We buy sewer equipment by open tender for a group of wastewater utilities. Their crews need a tethered, wheeled crawler with a steerable camera, to inspect sewers that nobody can enter.

1. Volume: 200 crawlers a year.
2. Pipes: straight sewers of 190 mm bore and more. From 250 mm up, it must cross offset joints 20 mm high.
3. Tether: our reels stay in use. They give 48 V DC from a 600 W supply through 120 m of cable, with 2.8 ohm in the power loop and a separate data pair. The cable ends in a four-pole M12 T-coded plug and a two-legged steel bridle.
4. Travel: at least 15 m/min. At full reach the tether drags with about 100 N.
5. Recovery: a stuck crawler is hauled out by its tether with 2000 N. Either leg of the bridle may have to take all of it.
6. Picture: live 1080p video of any point on the wall, from dead ahead to square on. One look round a joint takes 10 s at most. It brings its own light, at least 800 lumens.
7. Knocks: 150 N at the very front, from ahead, from below or from the side, must not reach the camera.
8. Water: IP68 at 10 m depth, in sewage, from -20 to 50 °C. The operator must learn of a leak before water does harm.
9. Handling: one person lowers it down a manhole, so no more than 10 kg and 700 mm long without the tether.
10. Upkeep: crews change a wheel on site with one hand tool. Bearings and shaft seals must be standard sizes that any dealer stocks, since utility workshops do the repairs.
11. Maker: a precision machine shop that works from bar and plate. This volume doesn't pay for casting dies, and fitters assemble by hand.

## Design

**What the numbers ask**

The smallest pipe fixes the cross-section. The tether fixes the drive: 100 N on a wheel of 60 mm radius is 6 N m, or 3 N m a side. Ten metres of water press with 0.98 bar.

**1. Wheels that just pass a 190 mm pipe**

The corner tyres are 120 mm across and 162 mm wide over both sides, with 18 mm shoulders. In a 190 mm pipe they ride on those shoulders and leave 2.5 mm at the top. A 130 mm wheel on the same track would foul the roof by about 3 mm. A 100 mm wheel would cut the belly's clearance from 27 to 17 mm, less than the 20 mm joint.

**2. A third axle for humps**

With four wheels, a ridge between the axles can strand the belly. I add a driven middle pair. At 112 mm axle pitch, three 120 mm wheels would overlap, so the middle ones are 96 mm and leave 4 mm to their neighbours. They hang 12 mm above a flat floor, so a ridge meets a driven tyre 15 mm before it reaches the belly.

**3. One motor a side, lying lengthwise**

Steering by speed difference needs only two motors. Each is 32 mm across and 85 mm long. Set crosswise in line they need 170 mm, and there are 106 mm between the corner tyres. So they lie along the body, one ahead of the middle axle and one behind, and turn the drive through 1:1 mitre gears.

- Speed: 53 rpm × π × 0.12 m = 20 m/min.
- Torque a side: 4.5 N m × 0.95 (mitre) × 0.98⁴ (spur meshes) − 0.4 (seals and bearings) = 3.5 N m. At the 1.9 A current limit it is 5.0 N m.
- Pull: 2 × 3.5 / 0.06 = 117 N continuous, 167 N peak.

The mitre teeth load the shaft with an estimated 630 N at peak. A separate 15 × 24 × 5 bearing beside the gear keeps most of that off the gearbox.

**4. Gears in the side walls**

Module 1 gears of 28 teeth link each side's wheels, with three idlers between neighbouring axles (4 × 28 = 112 mm). With a single idler, the largest gear would have at least 56 teeth and be 58 mm tall. That leaves 4 mm of body under it, too little for the cover's seal. A chain would need a tensioner inside a sealed wall.

The worst mesh carries 5.8 N m / 0.014 m = 414 N. Over a 7 mm face that is about 170 MPa at the tooth root, well within hardened 16MnCr5. An idler feels this force twice, 830 N, so it runs on a needle bearing and its 6 mm pin is held at both ends, by body and cover.

**5. A body from one block**

The body is 6061-T6, 310 mm long, 76 mm wide and 88 mm at the lid. Milling it from solid needs no dies and avoids the pores through which a casting could leak gas. Lid and side covers seal on round cord, with their screws in blind holes outside it.

**6. Gas inside, and seals that face both ways**

A dry shell at ambient pressure leaks unnoticed. I fill body and head with 1.2 bar of dry gas. Filled at 20 °C, it holds 1.09 bar in 5 °C water, more than the 0.98 bar outside at 10 m. A fill of 1 bar would hold only about 0.9 there, and a leak would hardly change the reading.

At 10 m a leak lowers the pressure by only 0.11 bar, as 15 K of cooling does. So a sensor on the control board and one on the head board measure the gas's temperature too. The controller reckons each pressure back to 20 °C and warns the operator once it has fallen by 0.05 bar.

After a leak the water can press harder than the gas. So each wheel axle and the neck has two lip seals back to back, one facing the gas and one the water. At 50 °C the gas reaches 1.43 bar, and the crawler's own heat comes on top. The relief valve opens at 1.8, still below the seals' 2 bar.

**7. A head that rolls, then tilts**

Endless roll about an axis along the pipe plus 90° of tilt each way can aim the camera at every point of the wall. A pan about an upright axis would need a second look for roof and floor.

- Roll: a hollow 420 stainless spindle runs in two 20 × 32 × 7 bearings. A 0.4 N m gear motor through 45:17 teeth gives 0.9 N m at about 60°/s. A 1.7 kg head with its centre 10 mm off axis needs 0.17 N m; the rest is for seal drag.
- Tilt: 0.2 N m through 50:17 gives about 0.5 N m at 40°/s. The camera block hangs near its balance point, so the motor mainly works against the X-ring seals.
- Leads cross the roll axis in a slip ring and the tilt axis in a 5 mm bore through the right trunnion. None runs outside.
- Four 2 W LEDs surround the window.

**8. A hoop the head turns inside**

A closed shield would block the side view. A stainless 316 hoop, 10 mm high with 6 mm bars, runs round the head and leaves 4.7 mm beside it as it rolls. For 150 N upward at the tip, each side carries 75 N × 166 mm = 12.5 N m on a 100 mm³ section: 125 MPa at the end of the straight bar, against roughly 200 MPa yield. Where the bar turns in to its post at 45°, it is only 5.7 mm thick and also twists: 75 N × 171 mm / √2 = 9.1 N m gives about 120 MPa of shear, and 316 yields at roughly 115. So that corner must be made thicker before release, and is then to be tested. The price of the hoop is that each side bar hides a strip of the lower wall when the camera looks square on.

**9. Pull past the plug**

The bridle hooks into two eyes in the rear wall, so the plug carries no pull. Either eye may have to take 2000 N. A stock M8 eye is rated to lift 140 kg, or 1370 N, in line with its thread. An M10 one is rated at 230 kg, or 2260 N, in line, but at only 170 kg, or 1670 N, for slants up to 45°. The 30 mm collar of an M12 eye would foul the tail flange. So I cut the eyes from 316 bar, with an M10 thread, a 20 mm collar and a ring 8 mm thick.

A pull of 2000 N that slants 45° across the ring has 1414 N along the shank and 1414 N sideways:

- Ring at its collar: 1414 N × 23.5 mm = 33 N m, about 140 MPa, against roughly 200 MPa yield.
- Shank, as the eye tips over its collar's edge: 1414 N × 29.5 mm / 10 mm + 1414 N = 5.6 kN, or 120 MPa at the 7.7 mm thread relief.

The plug's seat stands 105.5 mm behind the wall, clear of the eyes (37.5 mm) and rear tyres (23 mm), where a hand can turn it.

**10. Living with 2.8 ohm**

Normal running takes 3.2 A and leaves 39 V, enough for 36 V motors. With every drive at its limit, 4.8 A leaves under 35 V. Lamps dimmed to half would save 5 W there, but give only about 500 of the 800 lumens. So under 36 V the controller holds each wheel motor to 1.8 A instead of 1.9 A, which saves 2 × 0.1 A × 34.5 V = 7 W. The lamps stay at full power, and the peak pull falls to about 155 N for that time. A resistor burns what towed motors feed back.

**How it is made**

- Milled 6061: body, lid, covers, motor brackets, fork, camera housing, bezel.
- Turned 6061: seal cartridges, carriers, hubs, rims, neck flange, tail barrel.
- Turned, hardened and ground 420 stainless: axles, spindle, trunnions.
- Hobbed: steel and brass gears.
- Laser-cut hoop, welded to milled posts.
- Moulded nitrile tyres.
- Turned and milled 316 stainless: towing eyes.
- Bought: motors, mitre gears, bearings, seals, slip ring, camera, modem, valves.

**How it goes together**

1. Idler pins, axles and idlers; side covers; seal cartridges; axle mitre gears.
2. Pan bearings and neck flange.
3. The head on the bench, then its spindle into the nose, with key, gear and circlip.
4. Wheel motors, slid into mesh up to dowels; then the pan motor.
5. Tail, eyes, valves, boards, lid.
6. Pressure and immersion test; then guard and wheels.

**Check against the brief**

- 190 mm pipe: met in a clean pipe of full bore, with 2.5 mm spare. Deposits thicker than that under the tyres will stop it.
- 20 mm joints: belly clearance met at 27 mm. The head must be upright, since its corners dip to 20 mm above a flat floor as it rolls. Climbing to be tested.
- Tether and supply: met for plug, bridle and power, with a four-pole M12 T-coded socket, two eyes and at most 4.8 A × 48 V = 230 W of the 600 W. Whether the modem carries live 1080p through 120 m of your data pair is to be tested.
- 15 m/min: met by rating, with 20 m/min on the tread and about 17 in a 190 mm pipe, where the tyres roll on their shoulders at 52 mm radius.
- 100 N drag: the motors meet it with 117 N. Grip doesn't in wide pipes: about 9 kg weighs 88 N, so friction would have to reach 1.1, more than wet rubber gives. Missed there at full reach. Even at a friction of 0.6 it would take 17 kg: will you allow ballast beyond the 10 kg, or a shorter reach? In a 190 mm pipe the wedged tyres need about 0.65; to be tested.
- 2000 N recovery: met by the sums above, with one eye taking it all at a slant of up to 45°. Shared, each takes about 1000 N. One eye's real strength is to be proof tested.
- Picture: 1080p at the camera is met by rating. So is a look round a joint within 10 s, with 2.3 s to tilt square on and about 6 s for one turn. Full coverage square on is missed, because the hoop's side bars each hide a strip, which is seen only at a slant from further back. Is that enough for you, or must the guard change? Light is estimated at 1000 lumens, also with every drive at its limit; to be measured.
- 150 N knock: to be tested from all three directions; from below, the straight bars bear it by the sum above, but the corners at the posts don't until they are thickened.
- IP68, 10 m, -20 to 50 °C: to be tested.
- Leak warning: met by sum for body and head, since a leak at 10 m in 5 °C water lowers the pressure by 0.11 bar and the warning comes at 0.05. An error of 7 K in the gas's temperature would use up that 0.05 bar, so this too is to be tested.
- 700 mm: met, 617 mm.
- 10 kg: the budget was 8 kg and the parts add up to about 9. To be weighed.
- Wheel change: met, one M4 screw each, which needs fresh thread lock. Bearings and seals are of standard sizes; whether dealers stock the seals in the 2 bar pressure type is to be checked.
- Volume and maker: met without casting dies for the metal parts, which are cut from bar and plate. The 800 large and 400 small tyres a year need moulds and a rubber moulder, whose price is to be asked.

One trade-off I accept, and two points that stay open:
- Removing the head with its spindle means taking off the guard, the lid, the power board, the modem, the pan drive and one wheel motor first.
- There is no parking brake, so without power the tether holds the crawler on a slope. That takes a reel that locks when its power is cut: do yours?
- Neck flange and tail barrel are bare aluminium and may pit in sewage, also where they seal. Both must be anodised like the body.
Nothing here is explosion-protected, so sewers must be proved free of gas. That isn't safe enough, as gas can drift in during a run: the crawler must be built and certified for explosive atmospheres. That is missed. How to protect motors, boards and lamps, and what this costs in weight and money, is to be worked out.

The model that follows has no explosion protection. This holds up its release, and so do the hoop's corners, the bare neck flange and tail barrel, and your answers on grip, guard and reel.

design.py (build123d, millimetres) builds the pieces and their assembly, and ends with product, the parts list, where each made piece names the folder of its shop programs. Its other words: bodies: what moves as one, the first standing still; joins: how the copies of a body hold; joints: a tree, each at 0 in the pose drawn; couples: gears, screws, belts and cables; rolls: how it runs on the floor; cables: drawn only; order: each copy with the way it comes from, and how far; show: about six seconds of the product at work; along: threaded on before the wire is fixed; yearly: how many are made in a year; spec: the ratings, loads, sizes and flows of such a product; drives: what moves each axis; tools: tool points with their payload; tolerances: datums, sizes and fits that matter, by piece. Part 1 of 3:

FILE: design.py
"""Six-wheel pipe inspection crawler with a pan-and-tilt camera head, for pipes of 190 mm and more."""

import math

from build123d import *


# ---- Axes: x runs from head to tail, the left side is -y
WHEEL_D = 120
AXLE_Z = WHEEL_D / 2
AXLE_PITCH = 112
AXLE_X = (-AXLE_PITCH, 0, AXLE_PITCH)
HEAD_Z = 80  # pan axis
TILT_X = -291
TILT_RANGE = 90
SIDES = (-1, 1)

# ---- Shop standards
PITCH = {2: 0.4, 2.5: 0.45, 3: 0.5, 4: 0.7, 8: 1, 16: 1.5, 28: 1}
CLEAR = {2: 2.4, 2.5: 2.9, 3: 3.4, 4: 4.5}
SINK = 2.24  # head of an ISO 10642 screw, in diameters
LEAD = 0.5  # lead-in chamfers
BREAK = 0.3  # on edges that a hand meets
PLAY = 0.04  # comes off a spigot
BEARING_FIT, PRESS = 0.01, 0.02  # come off the seat of a bearing and of a dowel
CORD, CORD_GROOVE, CORD_DEPTH = 2, 2.7, 1.5  # seals of lid and side covers
RING, RING_GROOVE, RING_DEPTH = 1.5, 2, 1.15  # O-rings that stand still
THIN_RING, THIN_GROOVE, THIN_DEPTH = 1, 1.4, 0.75  # the same in thin walls
UNDERCUT_W, UNDERCUT_DEPTH = 1, 0.2  # where a ground seat meets a shoulder
RELIEF_GAP = 0.3  # at a shoulder that must not bear
BOARD_T, BOARD_R = 1.6, 2

# ---- Body
NOSE, TAIL = -161, 149
BELLY, DECK = 27, 111
BODY_HALF, FLANGE_HALF, FLANGE_Z = 38, 44, 103
BODY_R, WAIST_R, CHIN = 2, 0.5, 6
NOSE_WALL, REAR_WALL = 31.5, 12
ROOM_X = (NOSE + NOSE_WALL, TAIL - REAR_WALL)
FLOOR_Z, LEDGE_Z = 30, 86
WELL_HALF, WELL_R = 20, 8.5  # room for the motors
NOOK_R, NOOK_Z, NOOK_Y = 4.5, 68, 17.7  # nooks in the well for the pan gear and for the key of the mitre gears' set screws
BELLY_POCKET, BELLY_POCKET_TOP = (-154, -133, -21, 21, 6.5), 57  # lightens the nose
BAY_HALF, BAY_R = 27.5, 5.5  # room for the boards
LEDGE_Y = 23  # line of the screws in both ledges
LID_SEAL_HALF, LID_SEAL_R = 30, 8
CASE_FLOOR, CASE_R, CASE_SEAL_R = 29.5, 16.5, 19.5  # gear case in each side wall
BODY_TAP, LEDGE_TAP, POST_TAP = 8, 7, 11.5  # depths of the threads
BODY_VALVE, RELIEF_VALVE = (22, 102), (-22, 102)  # y and z in the rear wall, with room for a box spanner
BODY_VALVE_END, TAIL_HOLE, TAIL_HOLE_END = ROOM_X[1] - 2, 34, ROOM_X[1] - 3
EYES, EYE_TAP = [(s * 28, 37.5) for s in SIDES], 15  # take the tether's bridle
EYE_D, EYE_PITCH, EYE_L, EYE_COLLAR, EYE_COLLAR_H, EYE_OUTER, EYE_INNER = 10, 1.5, 13, 20, 6, 36, 20
EYE_AT, EYE_T, EYE_EDGE, EYE_RELIEF, EYE_ROOT = 19.5, 8, 1, 2.5, 7.7  # the ring's centre stands far enough out to turn past the tail flange

# ---- Lid
LID_T, LID_EDGE = 6, 1
LID_POCKET = 3
DESICCANT = (116, -18)  # sticks in the lid's pocket
LID_SCREWS = [(x, s * 34) for x in (-154, -85, 0, 85, 143) for s in SIDES]
FLUTES, FLUTE_PITCH, FLUTE_R, FLUTE_DEPTH, FLUTE_X = 10, 6, 3, 0.8, (-146, 136)
FLUTE_Y = [(k - (FLUTES - 1) / 2) * FLUTE_PITCH for k in range(FLUTES)]
BAIL_X, BAIL_D, BAIL_DEPTH, BAIL_SINK = -68, 3.4, 6, 7  # sockets in the lid's edges

# ---- Side drives: places along the axles count from the body's middle plane
MODULE, TEETH = 1, 28
BACKLASH = {0.8: 0.05, 1: 0.08, 1.5: 0.08}  # comes off each tooth, by module
IDLER_X = [s * k * MODULE * TEETH for s in SIDES for k in (1, 2, 3)]
GEAR_Y, GEAR_W, GEAR_HUB_END = 30.5, 7, 39
AXLE_D, COLLAR_D = 12, 15.5
AXLE_BEARING = (AXLE_D, 24, 6)  # 6901 C3: tight on the axle, sliding in H7 bores
INNER_BEARING_Y, OUTER_BEARING_Y, END_FLOAT = CASE_FLOOR - AXLE_BEARING[2], GEAR_HUB_END, 0.2
WALL_HOLE = 20
AXLE_SEAL = (AXLE_D, 20, 5)  # two, back to back: the inner one faces the gas, the outer one the water
SEAL_Y = OUTER_BEARING_Y + AXLE_BEARING[2]
TRACK_D, TRACK_END = AXLE_D - PLAY, 55  # hardened and ground under the seals; the bearing passes over it freely
SEAT_D, SEAT_FLATS, SEAT_R = 11, 8.5, 2.2  # wheel seat, which the seals' lips don't touch on their way
SEAT_Y, AXLE_END, AXLE_TAP = 56.8, 64, 8
V_RING_H, V_RING_W, V_RING_BORE = 3, 4.5, 17.4  # V-18A, stretched onto the hub: it throws the grit off
KEY_W, KEY_L, KEY_SUNK, KEY_HUB, KEY_Y = 4, 8, 2.5, 1.8, 34.7  # DIN 6885
NEEDLES = (6, 10, 8)  # HK0608
IDLER_BORE = NEEDLES[1] - PRESS  # R6, which holds the drawn cup
IDLER_HUB_D, IDLER_Y = 13, (CASE_FLOOR + 0.2, BODY_HALF - 0.2)
PIN_Y, PIN_L = 24.5, 16
COVER_T, COVER_HALF, COVER_END, COVER_R = 5, 29, 142, 12
COVER_Y = BODY_HALF + COVER_T
COVER_PIN_HOLE, COVER_PIN_DEPTH = NEEDLES[0] + 0.05, 3
COVER_SCREWS = [(s * x, t * 24) for x in (40, 72) for s in SIDES for t in SIDES] + [(s * 136, 0) for s in SIDES]
CARTRIDGE_HOLES = [(s * 9, t * 24) for s in SIDES for t in SIDES]
CARTRIDGE_SCREWS = [(x + a, b) for x in AXLE_X for a, b in CARTRIDGE_HOLES]
CARTRIDGE_D, CARTRIDGE_W, CARTRIDGE_T, SPIGOT_D, SPIGOT_Y = 58, 36, 4, 30, 38.3
BOSS_D, BOSS_FLOOR, BOSS_END = 28, 55.3, 56.3
CARTRIDGE_RING_Y = 40.6

# ---- Wheel motors and mitre gears: places along a shaft count from the apex of the gears
MOTOR_OFFSET = 3.5  # each motor lies this far toward its own side
MOTOR_D, MOTOR_L, MOTOR_BOSS, MOTOR_PCD, MOTOR_TAP, MOTOR_SHAFT = 32, 85, 20, 26, 6, 20
STUB_D, STUB_FLAT, STUB_END, STUB_FLAT_END, STUB_R = 8, 3, 10.5, 21.8, 0.6  # D shafts of motor and drive axle
MITRE_MODULE, MITRE_TEETH, MITRE_FACE, MITRE_TOE, MITRE_BACK, MITRE_SCREW = 1.5, 16, 5.5, 9, 20, 16.6
MITRE_BEARING = (15, 24, 5)  # 6802: tight on the gear's hub, clamped in an H7 bore
MITRE_BEARING_AT = MITRE_BACK - MITRE_BEARING[2]
CARRIER_D, CARRIER_W, CARRIER_SPIGOT, CARRIER_LIP, CARRIER_PCD, CARRIER_AT = 40, 30, 28, 21.6, 34, 14
MOTOR_FACE, BRACKET_FACE, BRACKET_TOP, BRACKET_START, BRACKET_FOOT = 30, 18.5, 5, 2, 39
LEG_HALF, LEG_R, EAR_HALF = 16.2, 6, BAY_HALF - 0.5
SHAFT_HOLE, MOTOR_SEAT_DEPTH, MOTOR_SCREW_AT, MOTOR_SCREW_BORE = 16, 2.5, 24.5, 6
BRACKET_SCREWS = [(x, s * LEDGE_Y) for x in (14, 26) for s in SIDES]
BRACKET_DOWELS, DOWEL_SLOT, MOTOR_SLIDE = [(7, s * LEDGE_Y) for s in SIDES], 3.1, 4.2  # open slots slide into mesh up to these, and back out
RESISTOR, RESISTOR_SCREW = (8, 29, -8, 8, 0.5), (13.5, 0)  # the brake resistor lies on the right bracket
RESISTOR_T = 5
STANDOFFS, STANDOFF_H = [(8, s * 12) for s in SIDES], 5
TALL_STANDOFFS = [(-38, s * LEDGE_Y) for s in SIDES]
DOWEL_D, DOWEL_L = 3, 10

# ---- Wheels: places count from the body's middle plane
TYRE_Y, TYRE_FACE, SHOULDER_R = 53, 81, 18
LUGS, LUG_GAP, LUG_DEPTH, TIE_W, TIE_H = 30, 6, 4, 7, 1.5  # a low tie bar joins the lugs at the inner edge
RECESS_D, RIM_FACE = 81, 73.5
RIM_D, RIM_BORE, RIM_WEB, RIM_HOLE, RIM_SKIN, RIM_POCKET_D = 94, 89, 64, 52, 3, 66
DRAIN_PCD, DRAIN_D = 71, 3.2
HUB_D, HUB_FACE, HUB_SEAT, HUB_PCD, HUB_TURN, NOTCH_D, NOTCH_Y = 62, 74.5, 69.5, 57, 15, 6, 71
DISH_D, DISH_FLOOR_D, DISH_Y = 48, 41, 68
HUB_BACK, HUB_BOSS = 65, 18
CENTRE_D, CENTRE_Y = 8, 65.5
SMALL_D, SMALL_TYRE_Y, SMALL_SHOULDER_R, SMALL_LUGS = 96, 51, 14, 22
SMALL_HUB_D, SMALL_FACE, SMALL_PCD, SMALL_TURN = 72, 72, 60, 10
DRUM_D, DRUM_BORE, DRUM_Y, CLAMP_T = 66, 53, (56, 69), 5
BEAD_SQUEEZE, BEAD_STRETCH = 0.3, 1.5
HEAD_BORE, SMALL_SEAT = 5, SMALL_FACE - 3  # counterbore for an M2.5 cap screw

# ---- Guard
GUARD_Z, GUARD_T, GUARD_BAR = 42, 10, 6
GUARD_HALF, GUARD_TIP, GUARD_CORNER, GUARD_BACK, GUARD_ROOT = 64.5, -358, -327, -190, -186
GUARD_HOLE = (-323, GUARD_HALF - GUARD_BAR / 2, 2)
POST_T, POST_W, POST_Z, POST_NECK, GUSSET_X = 6, 12, (36, 93), 54, -180
POST_SCREWS = [(NOSE + POST_W / 2, z) for z in (45, 66, 87)]

# ---- Neck: places count back from the nose
NECK_FLANGE_D, NECK_FLANGE_T, NECK_PCD, NECK_COLLAR, NECK_BLEND, NECK_SCALLOP = 46, 4, 38, 5.5, 5, 7
NECK_D, NECK_L = 25, 47
PAN_BEARING = (20, 32, 7)  # 6804
PAN_SEAL, PAN_SEAL_AT, NECK_RING_AT = (22, 28, 4), -3.5, 2.2  # two, back to back, like the axles'
PAN_TRACK_END, PAN_JOURNAL = 3.8, PAN_BEARING[0] - BEARING_FIT  # the spindle slides out of its bearings by hand
PAN_CLIP = (19, 1.3)  # groove of a DIN 471 circlip
PAN_BEARING_AT, PAN_SHOULDER_D = (5, 23.5), 28
SPINDLE_FLANGE_D, SPINDLE_FLANGE_T, SPINDLE_PCD, PILOT_D, PILOT_L = 44, 3, 36, 26, 5
SPINDLE_BORE, SPINDLE_END = 13, 41.5
FINE_MODULE, PINION_TEETH, PAN_TEETH, FINE_W, PINION_W = 0.8, 17, 45, 5, 6
PAN_GEAR_AT, PAN_HUB_D = (PAN_BEARING_AT[1] + PAN_BEARING[2], 39), 26.5
PAN_HUB_FACE_D, PAN_HUB_RELIEF = 23.5, 0.5  # the hub bears on the inner ring only, and falls away from the bearing's shield
PAN_KEY_W, PAN_KEY_L, PAN_KEY_SUNK, PAN_KEY_HUB, PAN_KEY_AT = 3, 8, 1.8, 1.4, 34.7  # DIN 6885
PAN_ANGLE, PAN_CENTRES = 50, FINE_MODULE * (PINION_TEETH + PAN_TEETH) / 2
PAN_MOTOR = (PAN_CENTRES * math.cos(math.radians(PAN_ANGLE)), HEAD_Z + PAN_CENTRES * math.sin(math.radians(PAN_ANGLE)))
INDEX_R, INDEX_ANGLE, INDEX_D, MAGNET_D, MAGNET_T = 14.3, 128, 4, 3, 2
INDEX = (INDEX_R * math.cos(math.radians(INDEX_ANGLE)), HEAD_Z + INDEX_R * math.sin(math.radians(INDEX_ANGLE)))
PAN_FACE, PAN_PLATE_T, PAN_FOOT_T, PAN_FOOT_END, PAN_FOOT_Y = -115, 3, 4, -96, -18.5
LEAD_NOTCH, LEAD_TAB = 2.4, (5, HEAD_Z - 3)  # holds the slip ring's two leads, and so its rotor, still
PAN_SCREWS = [(-109, -LEDGE_Y), (-100, -LEDGE_Y)]
SERVO_D, SERVO_L, SERVO_BOSS, SERVO_PCD, SERVO_SHAFT, SERVO_SHAFT_D, SERVO_FLAT = 22, 65, 12, 17, 12, 4, 1.5  # pan and tilt motors
SERVO_SEAT, SERVO_TAP, PINION_AT = SERVO_BOSS + 0.1, 4, 5.5  # the pinion seats on the end of the shaft's flat
PINION_BORE, PINION_FLAT, PINION_LEAD = SERVO_SHAFT_D + 0.04, SERVO_FLAT + 0.02, 0.3  # held by a retaining compound that a puller breaks
SLIP_D, SLIP_L, SLIP_FLANGE, SLIP_T, SLIP_PCD, SLIP_TAP = 12.5, 26, 24, 2, 18, 4.8

# ---- Fork: x and z count from the tilt axis
FORK_FRONT, FORK_BACK, FORK_TOP, FORK_HALF, FORK_R, FORK_BACK_R = -32, NOSE - NECK_L - TILT_X, 34, 47, 14, 3.5
SLOT_HALF, SLOT_BACK, SLOT_EDGE = 30, 45, 2
SLOT_R = 4.5  # inside corners
CHEEK_T, CHEEK_EDGE, CHEEK_INSET, CHEEK_SEAT, CHEEK_BORE = 4, 3, 3.5, 1.2, 4.3
CHEEK_SCREWS = [spot for s in SIDES for spot in ((FORK_FRONT + CHEEK_INSET, s * 12.5), (9, s * (FORK_TOP - CHEEK_INSET)), (62, s * (FORK_TOP - CHEEK_INSET)), (FORK_BACK - CHEEK_INSET, s * 14))]
CHEEK_FLOOR, CHEEK_RIM, CHEEK_SEAL = 39, 9, 6.6
BASE_ROOM_X, BASE_ROOM_R, TILT_FACE, TILT_RECESS = (48, FORK_BACK - CHEEK_RIM), 11, 34, (23, 36.5)
RELIEFS, RELIEF_Y = ((12.5, 53, -16.5, 16.5, 4.5), (20, 39, -24.5, 24.5, 4.5)), 33  # the head board lies on its corners only
VALVE_X, VALVE_BASE, VALVE_CAP = 62, (14, 4), (7.5, 13)
TILT_BEARING, TILT_BEARING_Y = (10, 19, 5), 34  # 6800
RETAINERS, RETAINER_TAP = [(0, s * 12.5) for s in SIDES], 5  # two screws hold the right bearing, and with it the hollow trunnion
RETAINER_WASHER = (3.2, 9, 0.8)  # ISO 7093 M3, which laps over the outer ring only
TRUNNION_D, TRUNNION_FLATS, TRUNNION_R, WIRE_BORE = 10, 8, 1.7, 5
TRUNNION_START, FLATS_END, TRUNNION_RING_Y, TRUNNION_END, HOLLOW_END, TRUNNION_TAP = 23, 25, 27.2, 42.7, 41, 7.3
PIVOT_D, PIVOT_BORE = 12, 12.2  # hardened and ground under the X-ring
X_RING, X_GROOVE_D, X_GROOVE_W, X_RING_Y = 1.78, 15.2, 2, 32  # squeezed by a tenth
TILT_TEETH, TILT_IDLER_TEETH, TILT_GEAR_Y, TILT_HUB_D, TILT_HUB_END = 50, 45, 39.7, 12.6, 46.5
TILT_MOTOR = (61, -13)
TILT_PIN_D, TILT_PIN_L, TILT_PIN_Y = 4, 12, 34
TILT_IDLER_BORE, TILT_IDLER_Y = TILT_PIN_D + 0.05, (CHEEK_FLOOR + 0.1, FORK_HALF - 0.2)
STOP_R, STOP_L, STOP_SLOT, STOP_ANGLE, STOP_FLOOR = 14, 8, 4, TILT_RANGE + 3, 36

# ---- Camera block: about the tilt axis, looking along -x
CAMERA_FRONT, CAMERA_BACK, CAMERA_HALF, CAMERA_TOP, CAMERA_R, CAMERA_EDGE = -32, 32, 29, 31, 5, 1.5
BEZEL_T = 10
BEZEL_BACK = CAMERA_FRONT + BEZEL_T
BEZEL_SCREWS, BEZEL_BORE, BEZEL_SEAT = [(s * 25, t * 27) for s in SIDES for t in SIDES], 5.5, 3.5
CAMERA_WALL, CAMERA_FLOOR, CAMERA_ROOM_R = 6, 4, 8
SOCKET_WALL, SOCKET_WALL_X, WIRE_HOLE = 21, -17, 7.5  # the side walls thicken behind the lamp board
BUSH_FLANGE, BUSH_T = 10, 1  # keeps the leads off the edges of the wire hole
RIBS, RIB_PITCH, RIB_GAP, RIB_DEPTH, RIB_START = 12, 4, 2, 0.8, -18
RIB_X = [RIB_START + k * RIB_PITCH for k in range(RIBS)]
WINDOW_MOUTH, WINDOW_D, WINDOW_LIP, FACE_RING_D, FACE_RING_W, FACE_RING_DEPTH = 32, 27, 2.5, 42, 1, 0.4
GLASS_D, GLASS_T, WINDOW_RING_D = 33, 4, 31
KEEPER_SIZE, KEEPER_R, KEEPER_HOLE, KEEPER_T, KEEPER_SUNK, KEEPER_PLAY, KEEPER_PCD = 35.6, 5, 26, 2, 2.2, 0.3, 39.2  # steel plate behind the glass
PLUG_PAIR, PLUG_PAIR_AT = (7, 13, 4), (23.5, 10.5)  # parts the camera's data lead, in the motor room
LAMPS, LAMP_D, LAMP_MOUTH = [(s * 17.5, t * 20) for s in SIDES for t in SIDES], 7, 10
LENS_D, LENS_T, LENS_DEPTH = 8, 4, 3
MODULE_SIZE, MODULE_HOLES, SPACER_L = 32, [(s * 14, t * 14) for s in SIDES for t in SIDES], 12

# ---- Tail: places count back from the rear wall
TAIL_Z, BARREL_D, BARREL_L, CAP_D, CAP_L, CAP_FLATS = 68, 45, 99, 34, 12, 32
BARREL_BORE, TAIL_FLANGE_D, TAIL_FLANGE_T, TAIL_PCD, TAIL_SPIGOT, TAIL_SPIGOT_L = 39, 61, 4, 54, 44, 5
STUB_THREAD, STUB_L, STUB_RELIEF, STUB_ROOT, CAP_FLOOR, CAP_RELIEF = 28, 6.5, 1.6, 13.2, 10.7, 3
PANEL_AT, SOCKET_SEAT = 95, BARREL_L + STUB_L  # the socket stands proud, so that a hand can tighten the plug
SOCKET_THREAD, SOCKET_L = 16, 15  # front-mounted M12 socket, IEC 61076-2-111

# ---- Boards: outline (x0, x1, y0, y1), holes and sockets
POWER_Z = LEDGE_Z + BRACKET_TOP + STANDOFF_H
POWER_BOARD = (-42.5, 26, -EAR_HALF, EAR_HALF)
POWER_HOLES = STANDOFFS + TALL_STANDOFFS
POWER_WINDOW = (-37.5, -6.5, -9.5, 9.5, BOARD_R)  # over the brake resistor
THERMAL_PAD, THERMAL_PAD_AT = (20, 10, 6), (0, -21)  # under the series diode and its vias, squeezed onto both motor brackets
CONTROL_BOARD = (31.5, 131, -EAR_HALF, EAR_HALF)
CONTROL_HOLES = [(x, s * LEDGE_Y) for x in (36, 126.5) for s in SIDES]
HEAD_BOARD = (12, 48, -24, 24)
HEAD_HOLES = [(x, s * 20.5) for x in (16, 43) for s in SIDES]
LAMP_BOARD_HOLE, LAMP_SOCKET = 18, (0, -20)
POWER_SOCKETS = {"tether": -3, "out": 11}  # along the rear edge
BRAKE_SOCKET = (-28, 16)
SOCKET_ROW = 15  # two rows on the control board
CONTROL_SOCKETS = {"right motor": (53, -SOCKET_ROW), "index": (72, -SOCKET_ROW), "head": (85, -SOCKET_ROW), "modem": (99, -SOCKET_ROW),
                   "power": (58, SOCKET_ROW), "pan": (78, SOCKET_ROW), "left motor": (102, SOCKET_ROW)}
HEAD_SOCKETS = {"slip ring": 8, "motor": -7, "camera": 0}  # heights above the tilt axis
MODEM_SCREWS = [(-88, -LEDGE_Y), (-58, -LEDGE_Y)]


# ======== Features that many pieces share
def bevel(a, b, size=LEAD):
    return a, b, chamfer, size


def blend(a, b, radius):
    return a, b, fillet, radius


def outline(corners):
    """A flat shape through corners that are sharp, bevelled or blended."""
    with BuildSketch() as flat:
        Polygon(*[corner[:2] for corner in corners], align=None)
        for a, b, finish, size in (corner for corner in corners if len(corner) > 2):
            finish(flat.vertices().sort_by_distance((a, b, 0))[0], size)
    return flat.sketch


def panel(a0, a1, b0, b1, radius):
    return outline([blend(a, b, radius) if radius else (a, b) for a, b in ((a0, b0), (a1, b0), (a1, b1), (a0, b1))])


def border(a0, a1, b0, b1, radius, width):
    """A closed strip along a rounded rectangle: the groove of a seal."""
    w = width / 2
    with BuildSketch() as strip:
        add(panel(a0 - w, a1 + w, b0 - w, b1 + w, radius + w))
        add(panel(a0 + w, a1 - w, b0 + w, b1 - w, radius - w), mode=Mode.SUBTRACT)
    return strip.sketch


def two_flats(d, flats, radius):
    with BuildSketch() as flat:
        Circle(d / 2)
        Rectangle(2 * d, flats, mode=Mode.INTERSECT)
        fillet([v for v in flat.vertices() if abs(v.Y) > 1], radius)
    return flat.sketch


def one_flat(d, flat_at):
    with BuildSketch() as flat:
        Circle(d / 2)
        with Locations((flat_at, 0)):
            Rectangle(d, d, align=(Align.MIN, Align.CENTER), mode=Mode.SUBTRACT)
    return flat.sketch


def polar(radius, angle):
    return radius * math.cos(math.radians(angle)), radius * math.sin(math.radians(angle))


def bolt_circle(d, count, start=0, centre=(0, 0)):
    return [(centre[0] + a, centre[1] + b) for a, b in (polar(d / 2, start + k * 360 / count) for k in range(count))]


def level(axis, at):
    """The plane across an axis, whose own two coordinates are the piece's other two, in order."""
    return {"X": Plane.YZ.offset(at), "Y": Plane.XZ.offset(-at), "Z": Plane.XY.offset(at)}[axis]


def raise_(axis, start, end, shape, mode=Mode.ADD):
    extrude(level(axis, start) * shape, abs(end - start), dir=[(end - start) * (axis == name) for name in "XYZ"], mode=mode)


def sink(axis, start, end, shape):
    raise_(axis, start, end, shape, Mode.SUBTRACT)


def discs(d, spots=((0, 0),)):
    with BuildSketch() as flat:
        with Locations(*spots):
            Circle(d / 2)
    return flat.sketch


def holes(axis, start, end, d, spots=((0, 0),)):
    sink(axis, start, end, discs(d, spots))


def tapped(axis, start, end, size, spots, pitch=None):
    """Blind threads, with the tap drill two pitches deeper."""
    pitch = pitch or PITCH[size]
    holes(axis, start, end, size, spots)
    holes(axis, end, end + math.copysign(2 * pitch, end - start), size - pitch, spots)


def cones(axis, start, end, mouth, d, spots=((0, 0),)):
    """Countersinks and lead-ins, from mouth at start to d at end."""
    way = [(end - start) * (axis == name) for name in "XYZ"]
    with Locations(*[Plane(level(axis, start).from_local_coords(spot), z_dir=way) for spot in spots]):
        Cone(mouth / 2, d / 2, abs(end - start), align=(Align.CENTER, Align.CENTER, Align.MIN), mode=Mode.SUBTRACT)


def countersunk(axis, start, end, size, spots):
    holes(axis, start, end, CLEAR[size], spots)
    cones(axis, start, start + math.copysign((SINK * size - CLEAR[size]) / 2, end - start), SINK * size, CLEAR[size], spots)


def seat(axis, start, end, d, spots=((0, 0),)):
    """Bores with a lead-in."""
    holes(axis, start, end, d, spots)
    cones(axis, start, start + math.copysign(LEAD, end - start), d + 2 * LEAD, d, spots)


def turned(corners, mode=Mode.ADD):
    revolve(Plane.XZ * outline(corners), Axis.Z, mode=mode)


def ring_groove(d, at, width=RING_GROOVE, depth=RING_DEPTH):
    """Corners of an O-ring groove in a spigot that enters a bore of d, in rising order."""
    r, root = (d - PLAY) / 2, d / 2 - depth
    return [(r, at - width / 2), (root, at - width / 2), (root, at + width / 2), (r, at + width / 2)]


def undercut(d, shoulder, stock=0, way=1):
    """Corners of the wheel's run-out on a ground seat, from its shoulder on."""
    root, end = d / 2 - UNDERCUT_DEPTH, shoulder + way * UNDERCUT_W
    return [(root, shoulder), (root, end), (d / 2 + stock, end)]


def half_tooth(module, teeth, radius):
    """Half the angle that an involute tooth of 20 degrees spans at a radius."""
    involute = lambda angle: math.tan(angle) - angle
    base = module * teeth / 2 * math.cos(math.radians(20))
    return math.degrees((math.pi * module / 2 - BACKLASH[module]) / (module * teeth) + involute(math.radians(20)) - involute(math.acos(min(base / radius, 1))))


def tooth(module, teeth):
    pitch = module * teeth / 2
    foot, tip = pitch - 1.25 * module - 0.2, pitch + module
    start = max(pitch * math.cos(math.radians(20)), foot + 0.2)
    flank = lambda radius, s: polar(radius, s * half_tooth(module, teeth, radius))
    with BuildSketch() as flat:
        with BuildLine():
            for s in SIDES:
                low = polar(foot, s * half_tooth(module, teeth, start))
                Line(low, flank(start, s))
                ThreePointArc(flank(start, s), flank(pitch, s), flank(tip, s))
            ThreePointArc(flank(tip, -1), (tip, 0), flank(tip, 1))
            Line(low, (low[0], -low[1]))
        make_face()
    return flat.sketch


def toothed(module, teeth):
    with BuildSketch() as flat:
        Circle(module * (teeth / 2 - 1.25))
        with PolarLocations(0, teeth):
            add(tooth(module, teeth))
    return flat.sketch


def tip_radius(module, teeth):
    return module * (teeth / 2 + 1)


def keyway(width, depth_to):
    return panel(0, depth_to, -width / 2, width / 2, 0)


def key_slot(width, length, at):
    with BuildSketch() as flat:
        with Locations((0, at)):
            SlotOverall(length, width, rotation=90)
    return flat.sketch


# ======== Body
BODY_PLAN = (NOSE, TAIL, -FLANGE_HALF, FLANGE_HALF, BODY_R)
WAIST = (NOSE, TAIL, -BODY_HALF, BODY_HALF, WAIST_R)
BAY = (*ROOM_X, -BAY_HALF, BAY_HALF, BAY_R)
WELL = (*ROOM_X, -WELL_HALF, WELL_HALF, WELL_R)
GEAR_NOOK = (ROOM_X[0], ROOM_X[0] + 3 * NOOK_R, -WELL_HALF, WELL_HALF, NOOK_R)
KEY_NOOKS = [(0, s * NOOK_Y) for s in SIDES]
LID_SEAL = (ROOM_X[0] - 2.5, ROOM_X[1] + 2.5, -LID_SEAL_HALF, LID_SEAL_HALF, LID_SEAL_R)
CASE = (-AXLE_PITCH - CASE_R, AXLE_PITCH + CASE_R, AXLE_Z - CASE_R, AXLE_Z + CASE_R, CASE_R - 1)
CASE_SEAL = (-AXLE_PITCH - CASE_SEAL_R, AXLE_PITCH + CASE_SEAL_R, AXLE_Z - CASE_SEAL_R, AXLE_Z + CASE_SEAL_R, CASE_SEAL_R - 1)
AXLE_SPOTS = [(x, AXLE_Z) for x in AXLE_X]
PIN_SPOTS = [(x, AXLE_Z) for x in IDLER_X]
SIDE_TAPS = [(x, AXLE_Z + z) for x, z in CARTRIDGE_SCREWS + COVER_SCREWS]
LEDGE_TAPS = [(s * x, y) for x, y in BRACKET_SCREWS for s in SIDES] + CONTROL_HOLES + TALL_STANDOFFS + PAN_SCREWS + MODEM_SCREWS
LEDGE_DOWELS = [(s * x, y) for x, y in BRACKET_DOWELS for s in SIDES]
NECK_TAPS = bolt_circle(NECK_PCD, 6, 0, (0, HEAD_Z))
TAIL_TAPS = bolt_circle(TAIL_PCD, 6, 0, (0, TAIL_Z))


def make_body():
    with BuildPart() as body:
        raise_("Z", BELLY, FLANGE_Z, panel(*WAIST))
        sink("Y", -BODY_HALF, BODY_HALF, outline([(NOSE, BELLY), (NOSE + CHIN, BELLY), (NOSE, BELLY + CHIN)]))
        raise_("Z", FLANGE_Z, DECK, panel(*BODY_PLAN))
        sink("Z", DECK, LEDGE_Z, panel(*BAY))
        sink("Z", LEDGE_Z, FLOOR_Z, panel(*WELL))
        sink("Z", LEDGE_Z, NOOK_Z, panel(*GEAR_NOOK))
        holes("Z", LEDGE_Z, NOOK_Z, 2 * NOOK_R, KEY_NOOKS)
        sink("Z", BELLY, BELLY_POCKET_TOP, panel(*BELLY_POCKET))
        sink("Z", DECK, DECK - CORD_DEPTH, border(*LID_SEAL, CORD_GROOVE))
        tapped("Z", DECK, DECK - BODY_TAP, 3, LID_SCREWS)
        tapped("Z", LEDGE_Z, LEDGE_Z - LEDGE_TAP, 3, LEDGE_TAPS)
        holes("Z", LEDGE_Z, LEDGE_Z - LEDGE_TAP, DOWEL_D - PRESS, LEDGE_DOWELS)
        for s in SIDES:  # gear cases
            sink("Y", s * BODY_HALF, s * CASE_FLOOR, panel(*CASE))
            sink("Y", s * BODY_HALF, s * (BODY_HALF - CORD_DEPTH), border(*CASE_SEAL, CORD_GROOVE))
            seat("Y", s * CASE_FLOOR, s * (INNER_BEARING_Y - END_FLOAT), AXLE_BEARING[1], AXLE_SPOTS)
            holes("Y", s * INNER_BEARING_Y, 0, WALL_HOLE, AXLE_SPOTS)
            holes("Y", s * CASE_FLOOR, s * PIN_Y, NEEDLES[0] - PRESS, PIN_SPOTS)
            tapped("Y", s * BODY_HALF, s * (BODY_HALF - BODY_TAP), 3, SIDE_TAPS)
            tapped("Y", s * BODY_HALF, s * (BODY_HALF - POST_TAP), 4, POST_SCREWS)
        seat("X", NOSE, NOSE + PAN_GEAR_AT[0], PAN_BEARING[1], [(0, HEAD_Z)])
        holes("X", NOSE, ROOM_X[0] + 1, PAN_SHOULDER_D, [(0, HEAD_Z)])
        tapped("X", NOSE, NOSE + LEDGE_TAP, 3, NECK_TAPS)
        seat("X", TAIL, TAIL - TAIL_SPIGOT_L - LEAD, TAIL_SPIGOT, [(0, TAIL_Z)])
        holes("X", TAIL, TAIL_HOLE_END, TAIL_HOLE, [(0, TAIL_Z)])
        tapped("X", TAIL, TAIL - LEDGE_TAP, 3, TAIL_TAPS)
        holes("X", TAIL, BODY_VALVE_END, 8, [BODY_VALVE, RELIEF_VALVE])  # M8 x 1
        tapped("X", TAIL, TAIL - EYE_TAP, EYE_D, EYES, EYE_PITCH)
    return body.part


def make_lid():
    with BuildPart() as lid:
        raise_("Z", 0, LID_T, panel(*BODY_PLAN))
        chamfer(lid.edges().group_by(Axis.Z)[-1], LID_EDGE)
        length = FLUTE_X[1] - FLUTE_X[0]
        flute = [(0, -FLUTE_R), blend(FLUTE_R, -FLUTE_R, FLUTE_R - 0.01), blend(FLUTE_R, length + FLUTE_R, FLUTE_R - 0.01), (0, length + FLUTE_R)]
        for y in FLUTE_Y:
            start = Vector(FLUTE_X[0], y, LID_T + FLUTE_R - FLUTE_DEPTH)
            revolve(Plane(start, x_dir=(0, 0, 1), z_dir=(0, 1, 0)) * outline(flute), Axis(start, (1, 0, 0)), mode=Mode.SUBTRACT)
        countersunk("Z", LID_T, 0, 3, LID_SCREWS)
        sink("Z", 0, LID_POCKET, panel(*BAY))
        for s in SIDES:
            holes("Y", s * FLANGE_HALF, s * (FLANGE_HALF - BAIL_DEPTH), BAIL_D, [(BAIL_X, LID_T / 2)])
            cones("Y", s * FLANGE_HALF, s * (FLANGE_HALF - (BAIL_SINK - BAIL_D) / 2), BAIL_SINK, BAIL_D, [(BAIL_X, LID_T / 2)])
    return lid.part


# ======== Side drives
COVER = (-COVER_END, COVER_END, -COVER_HALF, COVER_HALF, COVER_R)


def make_side_cover():
    with BuildPart() as cover:
        raise_("Z", BODY_HALF, COVER_Y, panel(*COVER))
        seat("Z", COVER_Y, BODY_HALF, SPIGOT_D, [(x, 0) for x in AXLE_X])
        holes("Z", COVER_Y, BODY_HALF, CLEAR[3], CARTRIDGE_SCREWS)
        countersunk("Z", COVER_Y, BODY_HALF, 3, COVER_SCREWS)
        seat("Z", BODY_HALF, BODY_HALF + COVER_PIN_DEPTH, COVER_PIN_HOLE, [(x, 0) for x in IDLER_X])
    return cover.part


def cartridge_section():
    spigot, flange_end, bore = (SPIGOT_D - PLAY) / 2, COVER_Y + CARTRIDGE_T, AXLE_BEARING[1] / 2
    return [bevel(bore, SPIGOT_Y), bevel(spigot, SPIGOT_Y), *ring_groove(SPIGOT_D, CARTRIDGE_RING_Y), (spigot, COVER_Y), (CARTRIDGE_D / 2, COVER_Y),
            bevel(CARTRIDGE_D / 2, flange_end), (BOSS_D / 2, flange_end), bevel(BOSS_D / 2, BOSS_END), (AXLE_D / 2 + 0.5, BOSS_END), (AXLE_D / 2 + 0.5, BOSS_FLOOR),
            (AXLE_SEAL[1] / 2, BOSS_FLOOR), bevel(AXLE_SEAL[1] / 2, SEAL_Y), (bore, SEAL_Y)]


def between_flats(d, width):
    return panel(-width / 2, width / 2, -d, d, 0)


def make_cartridge():
    with BuildPart() as cartridge:
        turned(cartridge_section())
        raise_("Z", SPIGOT_Y, BOSS_END, between_flats(CARTRIDGE_D, CARTRIDGE_W), Mode.INTERSECT)
        holes("Z", COVER_Y, BOSS_END, CLEAR[3], CARTRIDGE_HOLES)
    return cartridge.part


def axle_section(driven, stock=0):
    """A cone leads the seals from the wheel seat up onto their track."""
    r, track, wheel, stub = AXLE_D / 2 + stock, TRACK_D / 2 + stock, SEAT_D / 2, (STUB_D - 0.02) / 2
    inner_end = [(0, STUB_END), bevel(stub, STUB_END, 0.3), blend(stub, INNER_BEARING_Y, STUB_R)] if driven else [(0, INNER_BEARING_Y)]
    return [*inner_end, bevel(r, INNER_BEARING_Y), *undercut(AXLE_D, CASE_FLOOR, stock, -1)[::-1], (COLLAR_D / 2, CASE_FLOOR), (COLLAR_D / 2, GEAR_Y), *undercut(AXLE_D, GEAR_Y, stock),
            (r, SEAL_Y), (track, SEAL_Y + 0.2), (track, TRACK_END), (wheel, BOSS_END), bevel(wheel, AXLE_END), (0, AXLE_END)]


def wheel_seat(play=0):
    return two_flats(SEAT_D - play, SEAT_FLATS - play, SEAT_R)


def axle_features(driven):
    turned(axle_section(driven))
    sink("Z", AXLE_END, SEAT_Y - RELIEF_GAP, discs(2 * AXLE_D) - wheel_seat(PLAY))
    sink("Y", AXLE_D, AXLE_D / 2 - KEY_SUNK, key_slot(KEY_W, KEY_L, KEY_Y))
    tapped("Z", AXLE_END, AXLE_END - AXLE_TAP, 4, [(0, 0)])


def make_axle():
    with BuildPart() as axle:
        axle_features(False)
    return axle.part


def make_drive_axle():
    flat_at = STUB_FLAT - 0.01  # drives the mitre gear, and runs out short of the shoulder
    with BuildPart() as axle:
        axle_features(True)
        sink("X", -STUB_D, STUB_D, outline([(flat_at, STUB_END), (STUB_D, STUB_END), (STUB_D, STUB_FLAT_END), blend(flat_at, STUB_FLAT_END, 0.5)]))
    return axle.part


def axle_gear_section(stock=0):
    bore, tip = (AXLE_D + 0.02) / 2 - stock, tip_radius(MODULE, TEETH)
    return [bevel(bore, GEAR_Y), (tip, GEAR_Y), (tip, GEAR_Y + GEAR_W), (COLLAR_D / 2 + 1.5, GEAR_Y + GEAR_W), (COLLAR_D / 2 + 1.5, GEAR_HUB_END - 0.4),
            (COLLAR_D / 2, GEAR_HUB_END - 0.4), (COLLAR_D / 2, GEAR_HUB_END), (bore, GEAR_HUB_END)]


def make_axle_gear():
    with BuildPart() as gear:
        turned(axle_gear_section())
        raise_("Z", GEAR_Y, GEAR_HUB_END, toothed(MODULE, TEETH), Mode.INTERSECT)
        sink("Z", GEAR_Y, GEAR_HUB_END, keyway(KEY_W, AXLE_D / 2 + KEY_HUB))
    return gear.part


def idler_section(stock=0):
    bore, hub, tip, (start, end) = IDLER_BORE / 2 - stock, IDLER_HUB_D / 2, tip_radius(MODULE, TEETH), IDLER_Y
    return [(bore, start), (hub, start), (hub + GEAR_Y - start, GEAR_Y), (tip, GEAR_Y), (tip, GEAR_Y + GEAR_W), (hub + end - GEAR_Y - GEAR_W, GEAR_Y + GEAR_W), (hub, end), bevel(bore, end, 0.3)]


def make_idler():
    with BuildPart() as gear:
        turned(idler_section())
        raise_("Z", *IDLER_Y, toothed(MODULE, TEETH), Mode.INTERSECT)
    return gear.part


MOTOR_AXIS = (-MOTOR_OFFSET, AXLE_Z)
MOTOR_SCREWS = bolt_circle(MOTOR_PCD, 4, 45, MOTOR_AXIS)
CARRIER_SCREWS, CARRIER_TAP = bolt_circle(CARRIER_PCD, 2, 90, MOTOR_AXIS), 6.5
CARRIER_HOLES = bolt_circle(CARRIER_PCD, 2)
LEG_Y = [MOTOR_AXIS[0] + s * LEG_HALF for s in SIDES]
BRACKET_END = [blend(LEG_Y[0], BRACKET_FOOT, LEG_R), blend(LEG_Y[1], BRACKET_FOOT, LEG_R), (LEG_Y[1], LEDGE_Z), (EAR_HALF, LEDGE_Z),
               (EAR_HALF, LEDGE_Z + BRACKET_TOP), (-EAR_HALF, LEDGE_Z + BRACKET_TOP), (-EAR_HALF, LEDGE_Z), (LEG_Y[0], LEDGE_Z)]


def dowel_slots(spots=BRACKET_DOWELS):
    """Each ends where it touches its dowel."""
    with BuildSketch() as flat:
        with Locations(*[(x + DOWEL_D / 2 - 2 * DOWEL_SLOT, y) for x, y in spots]):
            SlotOverall(4 * DOWEL_SLOT, DOWEL_SLOT)
    return flat.sketch


def make_motor_bracket():
    top = LEDGE_Z + BRACKET_TOP
    with BuildPart() as bracket:
        raise_("X", BRACKET_START, MOTOR_FACE, outline(BRACKET_END))
        sink("X", BRACKET_START, BRACKET_FACE, panel(-EAR_HALF, EAR_HALF, BRACKET_FOOT, LEDGE_Z, 0))
        seat("X", MOTOR_FACE, MOTOR_FACE - MOTOR_SEAT_DEPTH, MOTOR_BOSS, [MOTOR_AXIS])
        holes("X", MOTOR_FACE, BRACKET_FACE, SHAFT_HOLE, [MOTOR_AXIS])
        holes("X", BRACKET_FACE, MITRE_BACK, CARRIER_SPIGOT, [MOTOR_AXIS])  # its floor backs the bearing's outer ring
        holes("X", MITRE_BACK, MITRE_BACK + LEAD, CARRIER_LIP, [MOTOR_AXIS])
        holes("X", MOTOR_FACE, BRACKET_FACE, 3.2, MOTOR_SCREWS)
        holes("X", BRACKET_FACE, MOTOR_SCREW_AT, MOTOR_SCREW_BORE, MOTOR_SCREWS)
        tapped("X", BRACKET_FACE, BRACKET_FACE + CARRIER_TAP, 3, CARRIER_SCREWS)
        sink("Z", top, LEDGE_Z, dowel_slots())
        holes("Z", top, LEDGE_Z, CLEAR[3], BRACKET_SCREWS)
        holes("Z", top, LEDGE_Z, 3, [*STANDOFFS, RESISTOR_SCREW])
    return bracket.part


def carrier_section():
    bore, spigot, end = MITRE_BEARING[1] / 2, (CARRIER_SPIGOT - PLAY) / 2, MITRE_BACK - 0.2
    return [(CARRIER_LIP / 2, CARRIER_AT), bevel(CARRIER_D / 2, CARRIER_AT), (CARRIER_D / 2, BRACKET_FACE), (spigot, BRACKET_FACE), bevel(spigot, end, 0.3), bevel(bore, end, 0.3),
            (bore, MITRE_BEARING_AT), (CARRIER_LIP / 2, MITRE_BEARING_AT)]


def carrier_flats():
    return panel(-CARRIER_D / 2 - 1, CARRIER_D / 2 + 1, -CARRIER_W / 2, CARRIER_W / 2, 0)


def make_bearing_carrier():
    with BuildPart() as carrier:
        turned(carrier_section())
        raise_("Z", CARRIER_AT, MITRE_BACK, carrier_flats(), Mode.INTERSECT)
        holes("Z", CARRIER_AT, BRACKET_FACE, CLEAR[3], CARRIER_HOLES)
    return carrier.part


# ======== Wheels
def dish(face, back):
    """Corners of a hub's outer face, from its rim in to the screw hole."""
    return [blend(DISH_D / 2, face, 1.5), blend(DISH_FLOOR_D / 2, DISH_Y, 3), (CENTRE_D / 2, DISH_Y), (CENTRE_D / 2, CENTRE_Y), (CLEAR[4] / 2, CENTRE_Y), (CLEAR[4] / 2, back)]


def large_hub_section():
    r, spigot = HUB_D / 2, RIM_HOLE / 2 - 0.06
    return [bevel(HUB_BOSS / 2, SEAT_Y), blend(HUB_BOSS / 2, HUB_BACK, 2), bevel(spigot, HUB_BACK), (spigot, HUB_SEAT), (r, HUB_SEAT), bevel(r, HUB_FACE, 0.8), *dish(HUB_FACE, SEAT_Y)]


LARGE_SCREWS = bolt_circle(HUB_PCD, 6, HUB_TURN)
SMALL_SCREWS = bolt_circle(SMALL_PCD, 6, SMALL_TURN)
DRAINS = bolt_circle(DRAIN_PCD, 6, 30)


def make_large_hub():
    with BuildPart() as hub:
        turned(large_hub_section())
        sink("Z", SEAT_Y, AXLE_END, wheel_seat())
        holes("Z", HUB_FACE, HUB_SEAT, CLEAR[2.5], LARGE_SCREWS)
        holes("Z", HUB_FACE, NOTCH_Y, NOTCH_D, LARGE_SCREWS)
    return hub.part


def rim_section():
    recess = HUB_D / 2 + 0.1
    return [bevel(RIM_BORE / 2, TYRE_Y), (RIM_D / 2, TYRE_Y), blend(RIM_D / 2, RIM_FACE, 3), (recess, RIM_FACE), (recess, HUB_SEAT), bevel(RIM_HOLE / 2, HUB_SEAT, 0.3), (RIM_HOLE / 2, RIM_WEB), (RIM_BORE / 2, RIM_WEB)]


def make_wheel_rim():
    with BuildPart() as rim:
        turned(rim_section())
        sink("Z", RIM_WEB, RIM_FACE - RIM_SKIN, discs(RIM_BORE) - discs(RIM_POCKET_D + 1))
        holes("Z", HUB_SEAT, RIM_WEB, 2.5, LARGE_SCREWS)
        holes("Z", RIM_FACE, RIM_WEB, DRAIN_D, DRAINS)
    return rim.part


def tread_groove(radius, start, face, shoulder):
    """One groove between two lugs, seen along the tread: it runs out on the shoulder."""
    floor, end = radius - LUG_DEPTH, radius - shoulder + 4
    with BuildSketch() as flat:
        with BuildLine():
            Polyline((end, face), (radius + 1, face), (radius + 1, start), (floor + TIE_H, start), (floor + TIE_H, start + TIE_W), (floor, start + TIE_W), (floor, face - shoulder - 1))
            TangentArc((floor, face - shoulder - 1), (end, face), tangent=(0, 1))
        make_face()
    return flat.sketch


def cut_tread(radius, start, face, shoulder, lugs):
    groove = extrude(Plane.XZ * tread_groove(radius, start, face, shoulder), LUG_GAP / 2, both=True, mode=Mode.PRIVATE)
    with PolarLocations(0, lugs, 180 / lugs):
        add(groove, mode=Mode.SUBTRACT)


def make_large_tyre():
    r, recess = WHEEL_D / 2, RECESS_D / 2
    with BuildPart() as tyre:
        turned([(RIM_D / 2, TYRE_Y), (r, TYRE_Y), blend(r, TYRE_FACE, SHOULDER_R), blend(recess, TYRE_FACE, 0.8), (recess - 1.5, RIM_FACE), blend(RIM_D / 2, RIM_FACE, 3)])
        cut_tread(r, TYRE_Y, TYRE_FACE, SHOULDER_R, LUGS)
    return tyre.part


def small_hub_section():
    r, drum = SMALL_HUB_D / 2, DRUM_D / 2
    return [bevel(drum, DRUM_Y[0]), (drum, DRUM_Y[1]), (r, DRUM_Y[1]), blend(r, SMALL_FACE, 1.5), *dish(SMALL_FACE, DRUM_Y[0])]


def make_small_hub():
    with BuildPart() as hub:
        turned(small_hub_section())
        holes("Z", DRUM_Y[0], HUB_BACK, DRUM_BORE)
        turned([(CLEAR[4] / 2, SEAT_Y), bevel(HUB_BOSS / 2, SEAT_Y), (HUB_BOSS / 2, HUB_BACK), (CLEAR[4] / 2, HUB_BACK)])
        sink("Z", SEAT_Y, AXLE_END, wheel_seat())
        holes("Z", SMALL_FACE, DRUM_Y[0], CLEAR[2.5], SMALL_SCREWS)
        holes("Z", SMALL_FACE, SMALL_SEAT, HEAD_BORE, SMALL_SCREWS)
    return hub.part


def clamp_ring_section():
    start = DRUM_Y[0] - CLAMP_T
    return [(DRUM_BORE / 2, start), (SMALL_HUB_D / 2, start), bevel(SMALL_HUB_D / 2, DRUM_Y[0]), bevel(DRUM_BORE / 2, DRUM_Y[0])]


def make_clamp_ring():
    with BuildPart() as ring:
        turned(clamp_ring_section())
        holes("Z", DRUM_Y[0], DRUM_Y[0] - CLAMP_T, 2.5, SMALL_SCREWS)
    return ring.part


def make_small_tyre():
    r, rim, face = SMALL_D / 2, SMALL_HUB_D / 2 + 0.1, SMALL_FACE - 0.5
    bead = (DRUM_Y[0] - BEAD_SQUEEZE, DRUM_Y[1] + BEAD_SQUEEZE)
    with BuildPart() as tyre:
        turned([(0, SMALL_TYRE_Y), (r, SMALL_TYRE_Y), blend(r, face, SMALL_SHOULDER_R), (0, face)])
        cut_tread(r, SMALL_TYRE_Y, face, SMALL_SHOULDER_R, SMALL_LUGS)
        holes("Z", SMALL_TYRE_Y, face, DRUM_D - BEAD_STRETCH)
        holes("Z", SMALL_TYRE_Y, bead[0], 2 * rim)
        holes("Z", face, bead[1], 2 * rim)
    return tyre.part

# ======== Guard
def guard_outline():
    """Each end runs back along its post's arm as far as the nose."""
    root, inner = BODY_HALF + POST_T, GUARD_HALF - GUARD_BAR
    lap = root + GUARD_BAR
    slope = (GUARD_CORNER - GUARD_TIP) / GUARD_HALF
    tip = GUARD_TIP + GUARD_BAR * math.hypot(1, slope)
    half = lambda s: [blend(GUARD_CORNER, s * GUARD_HALF, 4), blend(GUARD_BACK, s * GUARD_HALF, 2), blend(GUARD_BACK + GUARD_HALF - lap, s * lap, 4), blend(NOSE, s * lap, 2),
                      (NOSE, s * root), (GUARD_ROOT, s * root), blend(GUARD_ROOT, s * (inner - 6), 3), blend(GUARD_ROOT - 6, s * inner, 3), blend(tip + slope * inner, s * inner, 3)]
    return outline([blend(GUARD_TIP, 0, 6), *half(-1), blend(tip, 0, 3), *half(1)[::-1]])


def make_guard_hoop():
    x, y, d = GUARD_HOLE
    with BuildPart() as hoop:
        raise_("Z", 0, GUARD_T, guard_outline())
        holes("Z", GUARD_T, 0, d, [(x, s * y) for s in SIDES])
    return hoop.part


def post_outline():
    """The arm flares above and below toward the upright."""
    back, top = NOSE + POST_W, GUARD_Z + GUARD_T
    return outline([(GUARD_ROOT, GUARD_Z), blend(GUSSET_X, GUARD_Z, 10), blend(NOSE, POST_Z[0], 10), blend(back, POST_Z[0], 4), blend(back, POST_Z[1], 5), blend(NOSE, POST_Z[1], 5),
                    blend(NOSE, POST_NECK, 5), blend(GUSSET_X, top, 10), (GUARD_ROOT, top)])


def guard_post(s):
    with BuildPart() as post:
        raise_("Y", s * BODY_HALF, s * (BODY_HALF + POST_T), post_outline())
        countersunk("Y", s * (BODY_HALF + POST_T), s * BODY_HALF, 4, POST_SCREWS)
    return post.part


def make_left_guard_post():
    return guard_post(-1)


def make_right_guard_post():
    return guard_post(1)


# ======== Neck and pan drive
def neck_flange_section():
    spigot, front, bore = (PAN_BEARING[1] - PLAY) / 2, -NECK_FLANGE_T, PAN_SEAL[0] / 2 + 0.25
    end, collar = PAN_BEARING_AT[0], NECK_D / 2
    return [(bore, front - NECK_COLLAR), (collar, front - NECK_COLLAR), blend(collar, front, NECK_BLEND), blend(NECK_FLANGE_D / 2, front, 1), (NECK_FLANGE_D / 2, 0), (spigot, 0),
            *ring_groove(PAN_BEARING[1], NECK_RING_AT, THIN_GROOVE, THIN_DEPTH), bevel(spigot, end), bevel(PAN_SEAL[1] / 2, end, 0.3), (PAN_SEAL[1] / 2, PAN_SEAL_AT), (bore, PAN_SEAL_AT)]


NECK_SCREWS = bolt_circle(NECK_PCD, 6, 30)
SPINDLE_SCREWS = bolt_circle(SPINDLE_PCD, 6, 30)
SLIP_SCREWS = bolt_circle(SLIP_PCD, 3)


def make_neck_flange():
    with BuildPart() as flange:
        turned(neck_flange_section())
        holes("Z", 0, -NECK_FLANGE_T, CLEAR[3], NECK_SCREWS)
        holes("Z", -NECK_FLANGE_T, -NECK_FLANGE_T - NECK_COLLAR, NECK_SCALLOP, NECK_SCREWS)
    return flange.part


TRACK_START = -NECK_FLANGE_T - NECK_COLLAR - 0.5


def spindle_section(stock=0):
    pilot, track, journal, bore = (PILOT_D - PLAY) / 2, PAN_SEAL[0] / 2, PAN_JOURNAL / 2 + stock, SPINDLE_BORE / 2
    front, back, shoulder, clip = -NECK_L - PILOT_L, -NECK_L + SPINDLE_FLANGE_T, PAN_BEARING_AT[0], PAN_GEAR_AT[1]
    return [bevel(bore, front), bevel(pilot, front), *ring_groove(PILOT_D, -NECK_L - PILOT_L / 2), (pilot, -NECK_L), (SPINDLE_FLANGE_D / 2, -NECK_L), bevel(SPINDLE_FLANGE_D / 2, back),
            blend(NECK_D / 2, back, 2), (NECK_D / 2, TRACK_START), *undercut(PAN_SEAL[0], TRACK_START, stock), (track + stock, PAN_TRACK_END), (track - 0.4, shoulder), *undercut(PAN_JOURNAL, shoulder, stock),
            (journal, clip), (PAN_CLIP[0] / 2, clip), (PAN_CLIP[0] / 2, clip + PAN_CLIP[1]), (journal, clip + PAN_CLIP[1]), bevel(journal, SPINDLE_END, 0.4), bevel(bore, SPINDLE_END)]


def make_spindle():
    with BuildPart() as spindle:
        turned(spindle_section())
        holes("Z", -NECK_L, -NECK_L + SPINDLE_FLANGE_T, CLEAR[3], SPINDLE_SCREWS)
        tapped("Z", -NECK_L - PILOT_L, -NECK_L - PILOT_L + SLIP_TAP, 2, SLIP_SCREWS)
        sink("X", PAN_BEARING[0], PAN_BEARING[0] / 2 - PAN_KEY_SUNK, key_slot(PAN_KEY_W, PAN_KEY_L, PAN_KEY_AT))
    return spindle.part


def spacer_section():
    start, end, r = PAN_BEARING_AT[0] + PAN_BEARING[2], PAN_BEARING_AT[1], PAN_BEARING[1] / 2 - 0.1
    return [(PAN_SHOULDER_D / 2, start), (r, start), bevel(r, end, 0.3), (PAN_SHOULDER_D / 2, end)]


def make_bearing_spacer():
    with BuildPart() as spacer:
        turned(spacer_section())
    return spacer.part


def pan_gear_section():
    bore, tip, (start, end) = (PAN_BEARING[0] + 0.02) / 2, tip_radius(FINE_MODULE, PAN_TEETH), PAN_GEAR_AT
    return [bevel(bore, start, 0.3), (PAN_HUB_FACE_D / 2, start), (PAN_HUB_D / 2, start + PAN_HUB_RELIEF), (PAN_HUB_D / 2, end - FINE_W), (tip, end - FINE_W), (tip, end), (bore, end)]


MAGNET_SPOT = polar(INDEX_R, INDEX_ANGLE - 90)


def make_pan_gear():
    with BuildPart() as gear:
        turned(pan_gear_section())
        raise_("Z", *PAN_GEAR_AT, toothed(FINE_MODULE, PAN_TEETH), Mode.INTERSECT)
        sink("Z", *PAN_GEAR_AT, keyway(PAN_KEY_W, PAN_BEARING[0] / 2 + PAN_KEY_HUB))
        holes("Z", PAN_GEAR_AT[1], PAN_GEAR_AT[1] - MAGNET_T, MAGNET_D + 0.1, [MAGNET_SPOT])
    return gear.part


def make_pinion():
    with BuildPart() as pinion:
        raise_("Z", 0, PINION_W, toothed(FINE_MODULE, PINION_TEETH))
        sink("Z", 0, PINION_W, one_flat(PINION_BORE, PINION_FLAT))
        cones("Z", 0, PINION_BORE / 2 + PINION_LEAD - PINION_FLAT, PINION_BORE + 2 * PINION_LEAD, 2 * PINION_FLAT)
    return pinion.part


PAN_MOTOR_SCREWS = bolt_circle(SERVO_PCD, 4, 0, PAN_MOTOR)
PAN_PLATE = [(-BAY_HALF + 0.1, LEDGE_Z), blend(-LEAD_TAB[0], LEDGE_Z, 6.5), blend(-LEAD_TAB[0], LEAD_TAB[1], 1), blend(*LEAD_TAB, 1), blend(LEAD_TAB[0], LEDGE_Z, 6.5), (BAY_HALF - 0.1, LEDGE_Z),
             blend(BAY_HALF - 0.1, DECK - 0.5, 2), blend(0, DECK - 0.5, 4), blend(-BAY_HALF + 0.1, LEDGE_Z + 8, 2)]
PAN_FOOT = (-BAY_HALF + 0.1, PAN_FOOT_Y, LEDGE_Z, LEDGE_Z + PAN_FOOT_T, 0)


def lead_notch():
    return key_slot(LEAD_NOTCH, 4 * LEAD_NOTCH, HEAD_Z - LEAD_NOTCH)


def make_pan_bracket():
    with BuildPart() as bracket:
        raise_("X", PAN_FACE - PAN_PLATE_T, PAN_FACE, outline(PAN_PLATE))
        raise_("X", PAN_FACE, PAN_FOOT_END, panel(*PAN_FOOT))
        for d, spots in ((SERVO_SEAT, [PAN_MOTOR]), (2.7, PAN_MOTOR_SCREWS), (INDEX_D + 0.1, [INDEX])):
            holes("X", PAN_FACE, PAN_FACE - PAN_PLATE_T, d, spots)
        sink("X", PAN_FACE, PAN_FACE - PAN_PLATE_T, lead_notch())
        holes("Z", LEDGE_Z + PAN_FOOT_T, LEDGE_Z, CLEAR[3], PAN_SCREWS)
    return bracket.part
